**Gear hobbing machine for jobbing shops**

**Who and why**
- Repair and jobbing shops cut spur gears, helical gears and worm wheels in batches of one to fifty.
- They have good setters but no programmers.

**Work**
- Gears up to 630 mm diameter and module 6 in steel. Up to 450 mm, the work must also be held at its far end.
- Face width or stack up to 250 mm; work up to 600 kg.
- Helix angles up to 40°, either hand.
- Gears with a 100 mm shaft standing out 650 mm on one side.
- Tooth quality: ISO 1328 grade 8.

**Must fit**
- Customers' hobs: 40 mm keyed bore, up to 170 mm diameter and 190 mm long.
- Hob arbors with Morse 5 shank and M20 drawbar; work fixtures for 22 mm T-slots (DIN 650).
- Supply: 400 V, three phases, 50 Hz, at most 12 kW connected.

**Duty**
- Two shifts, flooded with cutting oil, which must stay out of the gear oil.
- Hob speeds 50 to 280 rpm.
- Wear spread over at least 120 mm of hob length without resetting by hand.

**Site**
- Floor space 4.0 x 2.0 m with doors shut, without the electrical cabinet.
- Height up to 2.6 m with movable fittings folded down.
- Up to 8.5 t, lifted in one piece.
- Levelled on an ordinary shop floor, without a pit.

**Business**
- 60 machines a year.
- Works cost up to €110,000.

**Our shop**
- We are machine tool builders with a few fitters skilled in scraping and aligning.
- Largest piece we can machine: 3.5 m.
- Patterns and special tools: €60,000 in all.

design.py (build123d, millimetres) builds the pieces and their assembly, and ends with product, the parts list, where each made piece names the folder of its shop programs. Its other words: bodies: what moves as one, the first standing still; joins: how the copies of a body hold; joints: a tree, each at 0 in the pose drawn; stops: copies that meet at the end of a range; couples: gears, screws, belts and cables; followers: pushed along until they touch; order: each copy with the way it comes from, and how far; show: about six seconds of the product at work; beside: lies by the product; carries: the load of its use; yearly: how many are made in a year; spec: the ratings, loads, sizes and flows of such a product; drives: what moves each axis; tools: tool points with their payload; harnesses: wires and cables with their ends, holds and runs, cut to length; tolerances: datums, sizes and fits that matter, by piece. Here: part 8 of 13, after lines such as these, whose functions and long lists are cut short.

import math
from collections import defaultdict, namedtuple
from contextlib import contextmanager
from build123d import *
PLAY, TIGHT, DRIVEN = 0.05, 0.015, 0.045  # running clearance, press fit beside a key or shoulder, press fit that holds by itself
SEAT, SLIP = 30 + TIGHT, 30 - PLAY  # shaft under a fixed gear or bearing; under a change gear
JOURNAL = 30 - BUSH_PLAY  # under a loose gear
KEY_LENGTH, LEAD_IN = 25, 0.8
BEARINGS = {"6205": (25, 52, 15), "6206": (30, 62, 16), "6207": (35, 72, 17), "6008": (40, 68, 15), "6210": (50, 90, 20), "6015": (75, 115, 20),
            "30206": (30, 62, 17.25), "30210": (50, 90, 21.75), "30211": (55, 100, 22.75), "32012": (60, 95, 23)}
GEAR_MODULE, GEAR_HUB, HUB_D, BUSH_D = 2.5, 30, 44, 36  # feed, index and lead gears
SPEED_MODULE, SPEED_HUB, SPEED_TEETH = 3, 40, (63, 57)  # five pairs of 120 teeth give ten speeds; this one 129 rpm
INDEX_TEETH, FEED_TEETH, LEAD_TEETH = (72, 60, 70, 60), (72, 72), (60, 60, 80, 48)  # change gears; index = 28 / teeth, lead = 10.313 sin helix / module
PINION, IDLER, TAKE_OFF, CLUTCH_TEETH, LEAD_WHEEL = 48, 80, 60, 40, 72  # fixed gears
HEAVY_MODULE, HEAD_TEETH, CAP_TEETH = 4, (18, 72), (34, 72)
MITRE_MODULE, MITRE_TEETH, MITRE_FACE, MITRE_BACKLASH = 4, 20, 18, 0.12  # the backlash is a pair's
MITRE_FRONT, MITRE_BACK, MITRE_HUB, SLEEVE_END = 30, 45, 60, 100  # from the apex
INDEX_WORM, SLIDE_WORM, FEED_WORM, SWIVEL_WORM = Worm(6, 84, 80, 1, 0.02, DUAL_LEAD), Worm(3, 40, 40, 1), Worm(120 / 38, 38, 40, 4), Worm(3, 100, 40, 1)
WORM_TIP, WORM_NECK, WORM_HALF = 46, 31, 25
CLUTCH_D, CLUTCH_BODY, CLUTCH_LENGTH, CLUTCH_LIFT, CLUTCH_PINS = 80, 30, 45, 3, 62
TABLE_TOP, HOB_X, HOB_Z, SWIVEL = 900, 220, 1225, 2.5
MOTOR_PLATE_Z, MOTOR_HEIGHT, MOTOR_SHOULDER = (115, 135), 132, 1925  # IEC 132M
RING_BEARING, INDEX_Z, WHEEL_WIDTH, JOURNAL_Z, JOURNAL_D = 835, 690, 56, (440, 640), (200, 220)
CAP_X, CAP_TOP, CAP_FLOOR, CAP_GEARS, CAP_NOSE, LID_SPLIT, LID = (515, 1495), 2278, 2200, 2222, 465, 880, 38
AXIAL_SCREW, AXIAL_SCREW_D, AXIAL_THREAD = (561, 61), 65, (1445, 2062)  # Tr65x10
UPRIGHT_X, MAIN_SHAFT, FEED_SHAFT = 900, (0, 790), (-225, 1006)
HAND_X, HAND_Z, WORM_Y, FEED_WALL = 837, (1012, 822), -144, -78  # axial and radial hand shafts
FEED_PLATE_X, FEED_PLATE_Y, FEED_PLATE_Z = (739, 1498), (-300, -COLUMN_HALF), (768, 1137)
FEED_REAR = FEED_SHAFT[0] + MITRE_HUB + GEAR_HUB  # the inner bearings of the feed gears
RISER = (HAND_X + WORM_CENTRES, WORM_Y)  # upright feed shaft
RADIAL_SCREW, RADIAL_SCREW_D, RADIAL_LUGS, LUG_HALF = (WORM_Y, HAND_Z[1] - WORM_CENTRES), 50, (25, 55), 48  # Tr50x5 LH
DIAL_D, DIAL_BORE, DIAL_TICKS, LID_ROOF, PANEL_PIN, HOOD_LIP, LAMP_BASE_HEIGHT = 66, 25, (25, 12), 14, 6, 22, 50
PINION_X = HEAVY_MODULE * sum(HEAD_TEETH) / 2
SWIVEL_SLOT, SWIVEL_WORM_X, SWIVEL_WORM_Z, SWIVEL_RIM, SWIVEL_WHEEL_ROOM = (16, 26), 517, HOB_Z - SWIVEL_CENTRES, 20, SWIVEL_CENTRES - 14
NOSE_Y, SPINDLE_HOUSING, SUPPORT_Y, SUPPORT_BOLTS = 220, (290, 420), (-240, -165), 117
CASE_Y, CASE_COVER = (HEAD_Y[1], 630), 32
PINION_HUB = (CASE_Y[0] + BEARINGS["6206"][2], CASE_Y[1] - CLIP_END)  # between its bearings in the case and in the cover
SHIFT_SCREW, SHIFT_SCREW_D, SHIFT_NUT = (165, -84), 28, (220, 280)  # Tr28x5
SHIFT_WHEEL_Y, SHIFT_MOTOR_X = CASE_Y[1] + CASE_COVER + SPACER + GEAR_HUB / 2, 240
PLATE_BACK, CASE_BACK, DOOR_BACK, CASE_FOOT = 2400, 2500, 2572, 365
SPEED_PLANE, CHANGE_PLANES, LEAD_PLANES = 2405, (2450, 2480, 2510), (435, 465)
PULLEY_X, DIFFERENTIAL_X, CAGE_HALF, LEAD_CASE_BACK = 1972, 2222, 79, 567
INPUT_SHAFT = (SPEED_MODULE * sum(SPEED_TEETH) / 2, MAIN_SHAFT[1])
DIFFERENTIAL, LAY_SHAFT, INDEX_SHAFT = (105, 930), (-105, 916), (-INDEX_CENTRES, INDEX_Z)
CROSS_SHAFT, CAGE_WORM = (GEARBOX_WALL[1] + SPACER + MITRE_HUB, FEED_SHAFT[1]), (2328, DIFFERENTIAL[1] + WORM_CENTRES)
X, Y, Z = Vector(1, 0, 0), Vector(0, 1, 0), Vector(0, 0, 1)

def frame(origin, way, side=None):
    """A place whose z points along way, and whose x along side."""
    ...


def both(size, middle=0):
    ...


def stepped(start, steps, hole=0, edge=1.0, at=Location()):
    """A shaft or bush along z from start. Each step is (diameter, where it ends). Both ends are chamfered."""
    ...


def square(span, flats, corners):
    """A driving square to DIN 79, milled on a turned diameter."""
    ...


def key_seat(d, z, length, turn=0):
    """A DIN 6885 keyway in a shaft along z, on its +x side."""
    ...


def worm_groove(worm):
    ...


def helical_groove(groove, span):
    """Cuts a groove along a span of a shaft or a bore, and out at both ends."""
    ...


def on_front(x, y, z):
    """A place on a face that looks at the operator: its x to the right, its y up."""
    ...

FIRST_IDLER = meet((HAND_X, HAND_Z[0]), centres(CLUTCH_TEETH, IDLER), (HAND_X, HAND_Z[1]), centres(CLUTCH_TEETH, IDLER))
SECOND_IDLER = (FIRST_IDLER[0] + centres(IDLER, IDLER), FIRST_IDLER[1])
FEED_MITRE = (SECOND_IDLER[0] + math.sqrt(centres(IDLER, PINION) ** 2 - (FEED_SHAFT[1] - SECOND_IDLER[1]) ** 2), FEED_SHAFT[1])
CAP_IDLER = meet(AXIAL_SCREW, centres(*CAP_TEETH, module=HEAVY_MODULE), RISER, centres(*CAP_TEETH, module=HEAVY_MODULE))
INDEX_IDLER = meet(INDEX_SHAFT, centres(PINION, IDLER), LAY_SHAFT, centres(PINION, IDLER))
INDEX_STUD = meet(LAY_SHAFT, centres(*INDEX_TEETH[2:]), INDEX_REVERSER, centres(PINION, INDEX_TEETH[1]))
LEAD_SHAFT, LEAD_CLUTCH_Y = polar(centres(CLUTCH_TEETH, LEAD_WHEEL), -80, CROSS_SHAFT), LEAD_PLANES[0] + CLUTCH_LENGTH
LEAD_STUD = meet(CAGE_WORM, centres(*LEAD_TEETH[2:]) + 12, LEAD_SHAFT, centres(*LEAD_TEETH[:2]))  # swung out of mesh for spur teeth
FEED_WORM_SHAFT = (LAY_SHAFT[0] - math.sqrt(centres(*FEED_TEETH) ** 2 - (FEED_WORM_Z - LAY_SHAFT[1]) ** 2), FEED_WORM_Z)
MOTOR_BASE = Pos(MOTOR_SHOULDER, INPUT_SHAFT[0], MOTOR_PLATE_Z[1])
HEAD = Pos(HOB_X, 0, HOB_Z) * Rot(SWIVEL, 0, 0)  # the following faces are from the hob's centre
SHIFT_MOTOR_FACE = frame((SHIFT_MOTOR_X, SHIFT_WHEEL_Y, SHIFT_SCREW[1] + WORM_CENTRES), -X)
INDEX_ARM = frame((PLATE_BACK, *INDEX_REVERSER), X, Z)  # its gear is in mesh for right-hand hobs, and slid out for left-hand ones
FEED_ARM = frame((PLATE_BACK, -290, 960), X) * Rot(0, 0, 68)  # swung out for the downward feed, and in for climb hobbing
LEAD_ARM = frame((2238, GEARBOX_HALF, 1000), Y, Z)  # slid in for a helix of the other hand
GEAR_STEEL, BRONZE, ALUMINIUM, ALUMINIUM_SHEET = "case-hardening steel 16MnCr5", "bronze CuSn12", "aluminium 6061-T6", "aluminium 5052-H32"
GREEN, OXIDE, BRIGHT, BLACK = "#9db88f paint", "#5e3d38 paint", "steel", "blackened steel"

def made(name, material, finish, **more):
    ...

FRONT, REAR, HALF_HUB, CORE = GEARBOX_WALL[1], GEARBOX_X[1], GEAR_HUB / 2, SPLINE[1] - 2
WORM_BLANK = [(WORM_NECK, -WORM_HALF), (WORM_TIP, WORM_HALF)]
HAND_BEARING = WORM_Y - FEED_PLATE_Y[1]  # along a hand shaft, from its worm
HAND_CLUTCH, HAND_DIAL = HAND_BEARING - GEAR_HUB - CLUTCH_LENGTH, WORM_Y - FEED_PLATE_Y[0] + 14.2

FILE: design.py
@made("Hand worm shaft", GEAR_STEEL, BRIGHT)
def make_hand_worm_shaft():
    wall, end = WORM_Y - FEED_WALL, HAND_DIAL + 36
    with BuildPart() as hand_shaft:
        stepped(wall - 15, [(25 + TIGHT, wall), *WORM_BLANK, (WORM_NECK, HAND_CLUTCH - 6), (38, HAND_CLUTCH), (SEAT, HAND_CLUTCH + CLUTCH_LENGTH - 1), (JOURNAL, HAND_BEARING),
                            (DIAL_BORE + TIGHT, HAND_BEARING + BEARINGS["6205"][2]), (DIAL_BORE - PLAY, end)], edge=0.5 - PLAY / 2)
        square((end, end + 30), 19, 24)  # for the crank
        key_seat(30, HAND_CLUTCH + HALF_HUB, KEY_LENGTH)
        helical_groove(worm_groove(SLIDE_WORM), both(WORM_HALF))
    return hand_shaft.part


# ---------------------------------------------------------------- The gear trains: who turns whom, and how the teeth stand
AXLES, MESHES, FLIP = [], [], Rot(180, 0, 0)


def way_of(place):
    return place.z_axis.direction

class Axle:
    """What turns as one about the z of a place. Its keys, and one tooth of each of its gears, lie on its x."""

    def __init__(self, body, on, place, turn=0, turns=True):
        self.body, self.on, self.place, self.turn, self.way = body, on, place, turn, way_of(place)
        self.middle = place.position
        if turns:
            AXLES.append(self)

    def at(self, z=0, flip=False):
        return self.place * Pos(0, 0, z) * Rot(0, 0, self.turn) * (FLIP if flip else Location())


class Gear:
    """A toothed piece at z on an axle. A worm's teeth are its starts."""

    def __init__(self, axle, piece, z, teeth, kind="spur", flip=False):
        self.axle, self.piece, self.z, self.teeth, self.kind, self.flip, self.copy = axle, piece, z, teeth, kind, flip, None
        self.centre = axle.middle = (axle.at(z, flip) * Pos(0, 0, MITRE_BACK * (kind == "mitre"))).position

    def contact(self, other):
        """How many pitches from its first tooth it meets the other gear, and the way its teeth run there."""
        x, y, _ = Plane(self.axle.at()).to_local_coords(other.centre)
        run = -self.axle.way if self.kind == "worm" else self.axle.way.cross(other.centre - self.centre)
        return math.atan2(y, x) / math.tau * self.teeth, run


def mesh(known, new):
    """Turns the new gear's axle until its teeth stand in the known gear's gaps."""
    (phase, run), (own, own_run) = known.contact(new), new.contact(known)
    sense = math.copysign(1, run.dot(own_run))
    wanted = sense * phase + (0 if "worm" in (known.kind, new.kind) else 0.5)
    new.axle.turn += (own - wanted) % 1 * 360 / new.teeth
    MESHES.append((known, new, sense * known.teeth / new.teeth))


def splined(known, new):
    new.axle.turn = known.axle.turn
    MESHES.append((known, new, 1))


def along_x(body, on, at, **more):
    return Axle(body, on, frame((0, *at), X), **more)


def along_y(body, on, at, within=Location(), **more):
    return Axle(body, on, within * frame((at[0], 0, at[1]), Y), **more)


def along_z(body, on, at):
    return Axle(body, on, Pos(*at))


def spur(axle, teeth, z):
    return Gear(axle, f"Gear {teeth}", z, teeth)


def mitre(axle, apex, flip=False, piece="Mitre gear"):
    return Gear(axle, piece, apex, MITRE_TEETH, "mitre", flip)


def sleeve(axle, apex):
    return mitre(axle, apex, piece="Sleeve mitre gear")


def reverser(body, arm, plane):
    return Gear(Axle(body, "frame", arm), "Reversing gear", plane - PLATE_BACK, PINION)


def worm_wheel(axle, z):
    return Gear(axle, "Worm wheel", z, SLIDE_WORM.teeth)


def train(*gears):
    """Gears that follow one another. Neighbours on one axle are keyed together, the others mesh."""
    for known, new in zip(gears, gears[1:]):
        if known.axle is not new.axle:
            (splined if "spline" in (known.kind, new.kind) else mesh)(known, new)


# From the table through the index gears and the differential to the main shaft
table, index_axle, lay = along_z("table", "frame", (0, 0)), along_x("index shaft", "frame", INDEX_SHAFT), along_x("lay shaft", "frame", LAY_SHAFT)
index_stud, sun_out, sun_in = along_x("index stud", "frame", INDEX_STUD), along_x("output sun", "frame", DIFFERENTIAL), along_x("input sun", "frame", DIFFERENTIAL)
main_axle, input_axle = along_x("main shaft", "frame", MAIN_SHAFT), along_x("input shaft", "frame", INPUT_SHAFT)
motor_axle = Axle("main rotor", "frame", MOTOR_BASE * frame((0, 0, MOTOR_HEIGHT), X))
index_wheel, index_worm = Gear(table, "Index wheel", INDEX_Z, INDEX_WORM.teeth, flip=True), Gear(index_axle, "Index worm", 0, INDEX_WORM.starts, "worm")
index_pinion, lay_pinion = spur(index_axle, PINION, FRONT), spur(lay, PINION, FRONT)
index_idler = Gear(along_x("index idler", "frame", INDEX_IDLER), "Idler gear", FRONT, IDLER)
index_gears = [spur(axle, teeth, CHANGE_PLANES[k // 2]) for k, (axle, teeth) in enumerate(zip((sun_out, index_stud, index_stud, lay), INDEX_TEETH))]
output_sun, input_sun = mitre(sun_out, DIFFERENTIAL_X), mitre(sun_in, DIFFERENTIAL_X, True)
index_reverser = reverser("index reverser", INDEX_ARM, CHANGE_PLANES[0])
planets = [mitre(Axle(f"planet {k}", "frame", frame((DIFFERENTIAL_X, *DIFFERENTIAL), way)), 0, piece="Planet gear") for k, way in ((1, Y), (2, -Y))]
sun_gear, take_off = spur(sun_in, IDLER, FRONT), Gear(main_axle, "Take off gear", FRONT, TAKE_OFF)
speed_gears = [Gear(axle, f"Speed gear {teeth}", SPEED_PLANE, teeth) for axle, teeth in zip((input_axle, main_axle), SPEED_TEETH)]
train(index_wheel, index_worm, index_pinion, index_idler, lay_pinion, *index_gears[:0:-1], index_reverser, index_gears[0])
train(output_sun, planets[0], input_sun, sun_gear, take_off, *speed_gears[::-1])
train(input_sun, planets[1])

# From the main shaft up the column to the hob
upright, swivel_axle = along_z("upright shaft", "column", (UPRIGHT_X, 0)), along_x("swivel shaft", "carriage", (0, HOB_Z))
pinion_axle, spindle = along_y("pinion shaft", "head", (PINION_X, 0), HEAD), along_y("hob spindle", "hob slide", (0, 0), HEAD)
main_shaft, foot_sleeve = Gear(main_axle, "Main spline shaft", 0, 1, "spline"), sleeve(along_x("foot sleeve", "column", MAIN_SHAFT), UPRIGHT_X)
upright_mitre, upright_shaft = mitre(upright, MAIN_SHAFT[1]), Gear(upright, "Upright spline shaft", 0, 1, "spline")
carriage_sleeve = sleeve(along_z("carriage sleeve", "carriage", (UPRIGHT_X, 0)), HOB_Z)
tail_mitre, nose_mitre, head_mitre = mitre(swivel_axle, UPRIGHT_X, True), mitre(swivel_axle, HOB_X + PINION_X), mitre(pinion_axle, 0)
hob_pinion = Gear(pinion_axle, "Hob pinion", PINION_HUB[0], HEAD_TEETH[0])
hob_wheel, hob_spindle = Gear(along_y("hob wheel", "head", (0, 0), HEAD), "Hob wheel", CASE_Y[0], HEAD_TEETH[1]), Gear(spindle, "Hob spindle", NOSE_Y, 1, "spline")
train(main_shaft, foot_sleeve, upright_mitre, upright_shaft, carriage_sleeve, tail_mitre, nose_mitre, head_mitre, hob_pinion, hob_wheel, hob_spindle)

# From the lay shaft through the feed gears to the feed clutch, which stands open
feed_worm_axle = along_x("feed worm", "frame", FEED_WORM_SHAFT)
feed_gears = [spur(axle, teeth, CHANGE_PLANES[2]) for axle, teeth in zip((lay, feed_worm_axle), FEED_TEETH)]
feed_reverser = reverser("feed reverser", FEED_ARM, CHANGE_PLANES[2])
feed_worm = Gear(feed_worm_axle, "Feed worm shaft", CROSS_SHAFT[0], FEED_WORM.starts, "worm")
feed_wheel = Gear(along_y("feed wheel", "frame", CROSS_SHAFT), "Feed wheel", FEED_WORM_SHAFT[0], FEED_WORM.teeth)
train(*feed_gears, feed_worm, feed_wheel)

# From the rapid motor's cross shaft through the feed box to the axial screw, whose clutch is in
cross, lead_stud, feed_axle = along_y("cross shaft", "frame", CROSS_SHAFT, turn=feed_wheel.axle.turn), along_y("lead stud", "frame", LEAD_STUD), along_x("feed shaft", "frame", FEED_SHAFT)
box_axle, second_axle = along_y("feed mitre shaft", "column", FEED_MITRE), along_y("second idler", "column", SECOND_IDLER)
axial_hand, radial_hand, radial_loose = [Axle(body, "column", on_front(HAND_X, WORM_Y, z)) for body, z in zip(("axial worm", "radial worm", "radial clutch gear"), (*HAND_Z, HAND_Z[1]))]
riser, axial_axle, radial_axle = along_z("riser", "column", RISER), along_z("axial screw", "column", AXIAL_SCREW), along_x("radial screw", "column", RADIAL_SCREW)
cross_mitre, feed_mitre, feed_shaft = mitre(cross, FEED_SHAFT[0], True), mitre(feed_axle, CROSS_SHAFT[0], True), Gear(feed_axle, "Feed spline shaft", 0, 1, "spline")
feed_sleeve = sleeve(along_x("feed sleeve", "column", FEED_SHAFT), FEED_MITRE[0])
box_mitre, box_pinion = mitre(box_axle, FEED_SHAFT[0]), spur(box_axle, PINION, FEED_REAR - GEAR_HUB)
second_gears = [spur(second_axle, IDLER, y) for y in (FEED_REAR - GEAR_HUB, FEED_PLATE_Y[1])]
first_idler = Gear(along_y("first idler", "column", FIRST_IDLER), "Idler gear", FEED_PLATE_Y[1], IDLER)
clutch_gears = [Gear(axle, "Clutch gear", HAND_BEARING - GEAR_HUB, CLUTCH_TEETH) for axle in (axial_hand, radial_loose)]
hand_worms = [Gear(axle, "Hand worm shaft", 0, SLIDE_WORM.starts, "worm") for axle in (axial_hand, radial_hand)]
riser_wheel, radial_wheel = worm_wheel(riser, HAND_Z[0]), worm_wheel(radial_axle, HAND_X)
cap_gears = [Gear(axle, "Cap gear", CAP_GEARS, CAP_TEETH[0]) for axle in (riser, axial_axle)]
cap_idler = Gear(along_z("cap idler", "column", CAP_IDLER), "Cap idler gear", CAP_GEARS, CAP_TEETH[1])
train(cross_mitre, feed_mitre, feed_shaft, feed_sleeve, box_mitre, box_pinion, *second_gears, first_idler, clutch_gears[0], hand_worms[0], riser_wheel, cap_gears[0], cap_idler, cap_gears[1])
train(first_idler, clutch_gears[1])
radial_hand.turn = radial_loose.turn
train(hand_worms[1], radial_wheel)

# The lead clutch is in with the axial one. The lead gears are swung out for spur teeth, and the worm locks the differential's cage
cage, cage_worm_axle = along_x("frame", "frame", DIFFERENTIAL, turns=False), along_y("frame", "frame", CAGE_WORM, turns=False)
lead_axle, lead_reverser = along_y("lead sleeve", "frame", LEAD_SHAFT), reverser("lead reverser", LEAD_ARM, CHANGE_PLANES[0])
lead_pinion, lead_wheel = Gear(cross, "Clutch gear", LEAD_PLANES[0] - GEAR_HUB, CLUTCH_TEETH), spur(lead_axle, LEAD_WHEEL, LEAD_PLANES[0] - GEAR_HUB)
lead_gears = [spur(axle, teeth, LEAD_PLANES[k // 2]) for k, (axle, teeth) in enumerate(zip((lead_axle, lead_stud, lead_stud, cage_worm_axle), LEAD_TEETH))]
cage_wheel, cage_worm = Gear(cage, "Cage wheel", CAGE_WORM[0], SLIDE_WORM.teeth), Gear(cage_worm_axle, "Cage worm shaft", DIFFERENTIAL[0], SLIDE_WORM.starts, "worm")
train(lead_pinion, lead_wheel, *lead_gears[:2])
train(cage_wheel, cage_worm)

# Hob shift and swivel
shift_axle, shift_rotor = along_y("shift screw", "head", SHIFT_SCREW, HEAD), Axle("shift rotor", "head", HEAD * SHIFT_MOTOR_FACE)
shift_wheel, shift_worm = worm_wheel(shift_axle, SHIFT_WHEEL_Y), Gear(shift_rotor, "Shift worm", SHIFT_MOTOR_X - SHIFT_SCREW[0], SLIDE_WORM.starts, "worm")
swivel_wheel = Gear(along_x("head", "carriage", (0, HOB_Z), turn=SWIVEL, turns=False), "Swivel wheel", SWIVEL_WORM_X, SWIVEL_WORM.teeth)
swivel_worm = Gear(along_y("swivel worm", "carriage", (SWIVEL_WORM_X, SWIVEL_WORM_Z)), "Swivel worm", 0, SWIVEL_WORM.starts, "worm")
train(shift_wheel, shift_worm)
train(swivel_wheel, swivel_worm)


# ---------------------------------------------------------------- Fitting: each copy's place, body, joins and way in
PLACES, SHAPES, BODIES, JOINS, ORDER = defaultdict(list), {}, defaultdict(list), [], []
BENCHES = [ORDER]
HERE = Location()


def numbers(vector):
    return [round(value, 5) + 0.0 for value in vector]


def place(piece, at, body, **joins):
    """Lists a copy, with its joins by kind, and gives its name."""
    PLACES[piece].append(at)
    copy = f"{piece}-{len(PLACES[piece])}"
    BODIES[body].append(copy)
    JOINS.extend([copy, other, kind] for kind, other in joins.items() if other)
    return copy


def copy_at(kind, at):
    return next(f"{piece}-{k}" for piece, places in PLACES.items() if piece.startswith(kind) for k, own in enumerate(places, 1) if (own.position - at.position).length < 0.1)


def put(copies, *moves, **how):
    """A step of the order. The moves lead from the place outward."""
    if len(moves) == 1:
        how.update({"from": numbers(moves[0].normalized()), "travel": round(moves[0].length, 1)})
    elif moves:
        how["path"] = [numbers(move) for move in moves]
    BENCHES[-1].append({"put": copies, **how})


def fit(piece, at, body, *moves, **joins):
    """Places a copy and puts it in. A move that is a number runs along the piece's own z."""
    copy = place(piece, at, body, **joins)
    put([copy], *[move if isinstance(move, Vector) else way_of(at) * move for move in moves])
    return copy


def screw_in(piece, at, body, travel, lead):
    """Places a lead screw or its nut, and winds it in along its own z."""
    copy = place(piece, at, body)
    put([copy], way_of(at) * travel, lead=lead, at=numbers(at.position))
    return copy


@contextmanager
def group(name, *moves, **how):
    """What is fitted inside is built on the bench, and then put in as one."""
    BENCHES.append([])
    yield
    steps = BENCHES.pop()
    BENCHES[-1].append({"group": name, "steps": steps})
    put(["@" + name], *moves, **how)
